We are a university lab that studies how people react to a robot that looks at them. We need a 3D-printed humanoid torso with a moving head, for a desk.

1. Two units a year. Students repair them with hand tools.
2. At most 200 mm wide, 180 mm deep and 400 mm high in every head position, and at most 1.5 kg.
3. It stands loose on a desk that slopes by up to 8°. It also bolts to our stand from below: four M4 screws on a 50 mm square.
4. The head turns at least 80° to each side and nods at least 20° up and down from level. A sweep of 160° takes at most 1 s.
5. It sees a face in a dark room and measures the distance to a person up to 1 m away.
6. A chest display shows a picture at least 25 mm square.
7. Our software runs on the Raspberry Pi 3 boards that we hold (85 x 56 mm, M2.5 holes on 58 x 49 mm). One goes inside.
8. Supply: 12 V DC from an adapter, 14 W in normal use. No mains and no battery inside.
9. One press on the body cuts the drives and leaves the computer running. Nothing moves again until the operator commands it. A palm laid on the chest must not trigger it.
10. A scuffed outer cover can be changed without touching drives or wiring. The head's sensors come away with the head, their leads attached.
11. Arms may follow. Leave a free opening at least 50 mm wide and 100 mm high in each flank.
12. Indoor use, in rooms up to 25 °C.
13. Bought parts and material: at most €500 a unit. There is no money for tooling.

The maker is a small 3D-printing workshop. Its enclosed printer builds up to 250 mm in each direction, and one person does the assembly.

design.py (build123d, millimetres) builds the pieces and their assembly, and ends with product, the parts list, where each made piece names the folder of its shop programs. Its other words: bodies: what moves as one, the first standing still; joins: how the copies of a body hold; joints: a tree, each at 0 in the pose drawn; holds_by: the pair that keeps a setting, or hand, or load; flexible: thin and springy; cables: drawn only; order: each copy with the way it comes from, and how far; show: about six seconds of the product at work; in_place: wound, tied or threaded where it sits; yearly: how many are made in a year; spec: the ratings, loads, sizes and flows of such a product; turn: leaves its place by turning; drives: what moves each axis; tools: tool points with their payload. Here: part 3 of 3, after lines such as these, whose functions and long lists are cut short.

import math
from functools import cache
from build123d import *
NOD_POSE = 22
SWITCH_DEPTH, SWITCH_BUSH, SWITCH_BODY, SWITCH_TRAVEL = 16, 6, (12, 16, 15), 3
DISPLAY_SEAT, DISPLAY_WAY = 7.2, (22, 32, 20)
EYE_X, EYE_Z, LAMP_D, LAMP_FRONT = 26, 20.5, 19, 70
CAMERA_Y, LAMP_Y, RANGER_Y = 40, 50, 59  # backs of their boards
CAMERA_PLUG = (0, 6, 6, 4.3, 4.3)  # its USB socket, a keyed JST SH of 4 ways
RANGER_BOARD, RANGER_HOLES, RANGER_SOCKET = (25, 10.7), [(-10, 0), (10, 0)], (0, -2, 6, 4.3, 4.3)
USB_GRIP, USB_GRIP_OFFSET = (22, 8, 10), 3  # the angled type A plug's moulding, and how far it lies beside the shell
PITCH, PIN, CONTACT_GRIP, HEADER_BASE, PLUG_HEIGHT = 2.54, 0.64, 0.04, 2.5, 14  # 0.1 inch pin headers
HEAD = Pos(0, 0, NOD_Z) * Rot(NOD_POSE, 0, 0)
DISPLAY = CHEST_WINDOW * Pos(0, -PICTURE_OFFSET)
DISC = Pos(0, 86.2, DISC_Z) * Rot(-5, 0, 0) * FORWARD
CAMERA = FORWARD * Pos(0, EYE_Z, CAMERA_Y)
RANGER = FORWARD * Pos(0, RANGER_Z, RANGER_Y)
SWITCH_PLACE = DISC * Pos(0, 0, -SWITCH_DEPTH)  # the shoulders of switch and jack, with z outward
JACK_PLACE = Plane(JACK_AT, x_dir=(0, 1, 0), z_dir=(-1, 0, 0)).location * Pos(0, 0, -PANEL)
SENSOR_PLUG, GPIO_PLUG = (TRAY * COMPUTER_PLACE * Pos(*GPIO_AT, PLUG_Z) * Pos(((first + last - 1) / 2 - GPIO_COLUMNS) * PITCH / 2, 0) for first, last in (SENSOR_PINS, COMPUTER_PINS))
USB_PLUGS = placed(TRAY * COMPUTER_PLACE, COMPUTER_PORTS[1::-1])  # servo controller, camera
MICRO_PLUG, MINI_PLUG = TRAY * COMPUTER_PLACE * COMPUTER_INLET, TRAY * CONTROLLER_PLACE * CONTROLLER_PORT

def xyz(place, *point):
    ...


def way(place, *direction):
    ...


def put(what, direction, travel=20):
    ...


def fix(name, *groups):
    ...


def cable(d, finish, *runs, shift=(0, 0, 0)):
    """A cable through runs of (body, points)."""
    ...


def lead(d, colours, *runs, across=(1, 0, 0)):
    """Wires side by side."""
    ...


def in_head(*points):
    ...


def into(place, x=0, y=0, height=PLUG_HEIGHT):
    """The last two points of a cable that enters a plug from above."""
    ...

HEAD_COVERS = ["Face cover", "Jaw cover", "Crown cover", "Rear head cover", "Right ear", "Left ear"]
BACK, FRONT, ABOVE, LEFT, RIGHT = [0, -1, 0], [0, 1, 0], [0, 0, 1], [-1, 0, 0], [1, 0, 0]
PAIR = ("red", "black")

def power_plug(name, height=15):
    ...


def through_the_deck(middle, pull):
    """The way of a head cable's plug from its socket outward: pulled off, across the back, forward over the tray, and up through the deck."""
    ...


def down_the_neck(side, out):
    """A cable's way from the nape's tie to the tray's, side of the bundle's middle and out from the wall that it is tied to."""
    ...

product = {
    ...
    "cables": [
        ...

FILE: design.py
        cable(3, "black", ("head", [xyz(HEAD * CAMERA, 0, CAMERA_PLUG[1], -CAMERA_PLUG[4])]),
              in_head((-2, 30, 26), (-14, 21, 23), (-29, 14, 19), (-34, 0, 17), (-34, -13, 11), (-30, -20, 1.5), (-22, -22.2, -3.7)),
              *down_the_neck(-1.2, 1.7), ("torso", [(17.5, -26, 145), (28, -27, 141), (38, -32, 150), (38, -37, 166), (25, -41, 176), (6, -41.5, 176.5), xyz(USB_PLUGS[1], 14, 0, 6.5)])),
        cable(2, "black", ("head", [xyz(HEAD * RANGER, 0, RANGER_SOCKET[1], -RANGER_SOCKET[4])]),
              in_head((0, 46, 33), (0, 38, 33), (-2, 30, 33), (-14, 22, 30), (-29, 15, 25), (-34, 0, 22), (-34, -14, 15), (-30, -21, 4), (-22, -22.7, -0.9)),
              *down_the_neck(1.7, 1.2), ("torso", [(17, -28, 147), (11, -39, 139), (-6, -48, 132), (-20, -50, 114), (-29, -52, 98), (-38, -53.5, 94), *into(SENSOR_PLUG)])),
        *(wire for side in (1, -1) for wire in lead(1, PAIR, in_head((side * 4, CAMERA_Y, 19), (side * 4, 33, 19), (side * 14, 27, 17), (side * EYE_X, 33, 22), (side * EYE_X, LAMP_Y, 22)),
                                                    across=way(HEAD))),
        cable(1, "grey", ("torso", [xyz(DISPLAY, 0, -11, -DISPLAY_SEAT - 5), xyz(DISPLAY, 0, -11, -DISPLAY_SEAT - 14), (-10, 35, 138), (-22, 0, 166), (-27, -20, 184), (-28, -36, 186),
                                    (-32, -49, 176), (-40, -52, 150), (-44.5, -53, 124.5), *into(GPIO_PLUG)])),
        cable(3, "black", ("torso", [xyz(MINI_PLUG, 0, 0, 17.5), (24.5, -33, 150), (22, -34, 166), (10, -33.2, 176), xyz(USB_PLUGS[0], 14, 0, 6.5)])),
        *lead(2, PAIR, ("torso", [xyz(JACK_PLACE, 0, 0, -13), xyz(JACK_PLACE, 0, 0, -16), (-35, -4, 33), (-31, -4, 46), (-31, -6, 64), (-31, -16, 75), (-31, -28, 76), (-30, -43, 77.5), (-29.5, -50.5, 75), (-29.2, -51.5, 67), *power_plug("J1")])),
        *lead(2, ("red", "red"), ("torso", [xyz(SWITCH_PLACE, 0, 0, -SWITCH_BODY[2] - 5), xyz(SWITCH_PLACE, 0, 0, -SWITCH_BODY[2] - 12), (-6, 20, 98), (-12, -5, 79), (-12, -18, 76),
                                            (-12, -30, 76), (-15, -46, 74), *power_plug("J2")])),
        *lead(1.6, PAIR, ("torso", [*power_plug("J4", 6)[::-1], (26, -42, 35), (18, -44, 46), (15, -40, 66), (14, -32, 76), xyz(MICRO_PLUG, 9.5, 0, 5)]))],
    # Horn, spline and pivot screws go in with medium threadlocker; the horn screws take all 2.5 mm of thread that the horn has.
    # Both servos are centred before their horns go on.
    # The skull is wired aside: each lead is plugged onto its sensor before that is screwed down. Once the skull is on, the leads' far plugs drop through the deck to the computer.
    "order": [
        {"put": ["Torso structure-1"]}, *(step for name in ("M2 insert", "M3 insert", "M4 insert") for step in fix(name, "Torso structure")),
        {"put": ["Supply jack-1"], "path": [[30, 0, 0], [0, 0, 30], [0, -70, 0]]}, put("Jack nut-1", LEFT),
        put(["Stop switch-1", "Stop plunger-1"], way(SWITCH_PLACE, 0, 0, -1), 150), put("Switch nut-1", way(SWITCH_PLACE)),
        {"group": "electronics", "steps": [
            {"put": ["Electronics tray-1"]}, *fix("M2 insert", "Electronics tray"), *fix("M2.5 insert", "Electronics tray"),
            put(["Power board-1", "Computer-1"], BACK), put("Micro USB plug-1", RIGHT, 12), put("Servo controller-1", BACK),
            *fix("Board screw", "Boards"), *fix("Module screw", "Servo controller"), put("USB plug-1", ABOVE, 12), put("Mini USB plug-1", ABOVE, 9)]},
        put("@electronics", BACK, 60), *fix("Frame screw", "Electronics tray"),
        put(["Servo case-1", "Servo output-1"], ABOVE, 45), *fix("Servo screw", "Turn servo"), put("Servo horn-1", ABOVE), *fix("Spline screw", "Turn horn"),
        {"group": "fork", "steps": [{"put": ["Neck bracket-1"]}, put(["Pivot outer ring-1", "Pivot inner ring-1"], RIGHT, 10)]},
        put("@fork", ABOVE), *fix("Horn screw", "Turn horn"),
        {"group": "nod drive", "steps": [
            {"put": ["Nod cradle-1"]}, *fix("M3 insert", "Nod cradle"), put(["Servo case-2", "Servo output-2"], LEFT, 45), *fix("Servo screw", "Nod servo"),
            put("Servo horn-2", LEFT)]},
        put("@nod drive", ABOVE, 40), *fix("Horn screw", "Nod horn"), *fix("Spline screw", "Nod horn"), *fix("Pivot screw", "Pivot"),
        {"group": "skull", "steps": [
            {"put": ["Head structure-1"]}, *fix("M2 insert", "Head structure"), put("Camera-1", way(HEAD, *FRONT), 40), put("Distance sensor-1", way(HEAD, *FRONT), 25),
            *(put([f"Infrared lamp-{k}", f"Lamp lens-{k}"], way(HEAD, *FRONT), 30) for k in (1, 2)), *fix("Module screw", "Sensors")]},
        put("@skull", way(HEAD), 100), *fix("Frame screw", "Head structure"),
        put("Display-1", way(DISPLAY)), put("Display bezel-1", way(DISPLAY)), *fix("Display screw", "Display bezel"),
        {"put": ["USB plug-2"], "path": through_the_deck(USB_PLUGS[1] * Pos(USB_GRIP_OFFSET, 0, 6.5), (0, 0, 10.5))},
        {"put": ["Sensor plug-1"], "path": through_the_deck(SENSOR_PLUG * Pos(0, 0, PLUG_HEIGHT / 2), (0, -8, 0))},
        *(put(plug, BACK, 10) for plug in ("Computer plug-1", "Servo plug-1", "Servo plug-2", "Servo plug-3", "Servo plug-4")),
        *({"put": [f"Cable tie-{k}"], "in_place": "tied"} for k in (1, 2, 3)),
        put("Belly cover-1", FRONT, 100), put("Chest cover-1", way(DISPLAY), 30), put("Chest disc-1", way(DISC)),
        put("Lower back cover-1", BACK, 50), put("Upper back cover-1", [0, -1, 0.4], 40),
        *fix("Cover screw", "Belly cover", "Chest cover", "Lower back cover", "Feet", "Upper back cover"),
        put("Jaw cover-1", way(HEAD, 0, 1, -0.4), 65), put("Face cover-1", way(HEAD, *FRONT), 65), put("Crown cover-1", way(HEAD), 50),
        put("Rear head cover-1", way(HEAD, *BACK), 45), put("Right ear-1", RIGHT), put("Left ear-1", LEFT), *fix("Cover screw", *HEAD_COVERS)],
    "show": [{"move": {"nod": -NOD_POSE}, "seconds": 0.7}, {"move": {"turn": 85}, "seconds": 1.1}, {"move": {"nod": -46}, "seconds": 0.5}, {"move": {"nod": -15}, "seconds": 0.5},
             {"move": {"turn": -85, "nod": -NOD_POSE}, "seconds": 1.7}, {"move": {"nod": -46}, "seconds": 0.5}, {"move": {"turn": 0, "nod": 0}, "seconds": 1.2}],
    "spec": {"grams": 1250, "volts": 12, "watts": 14}}
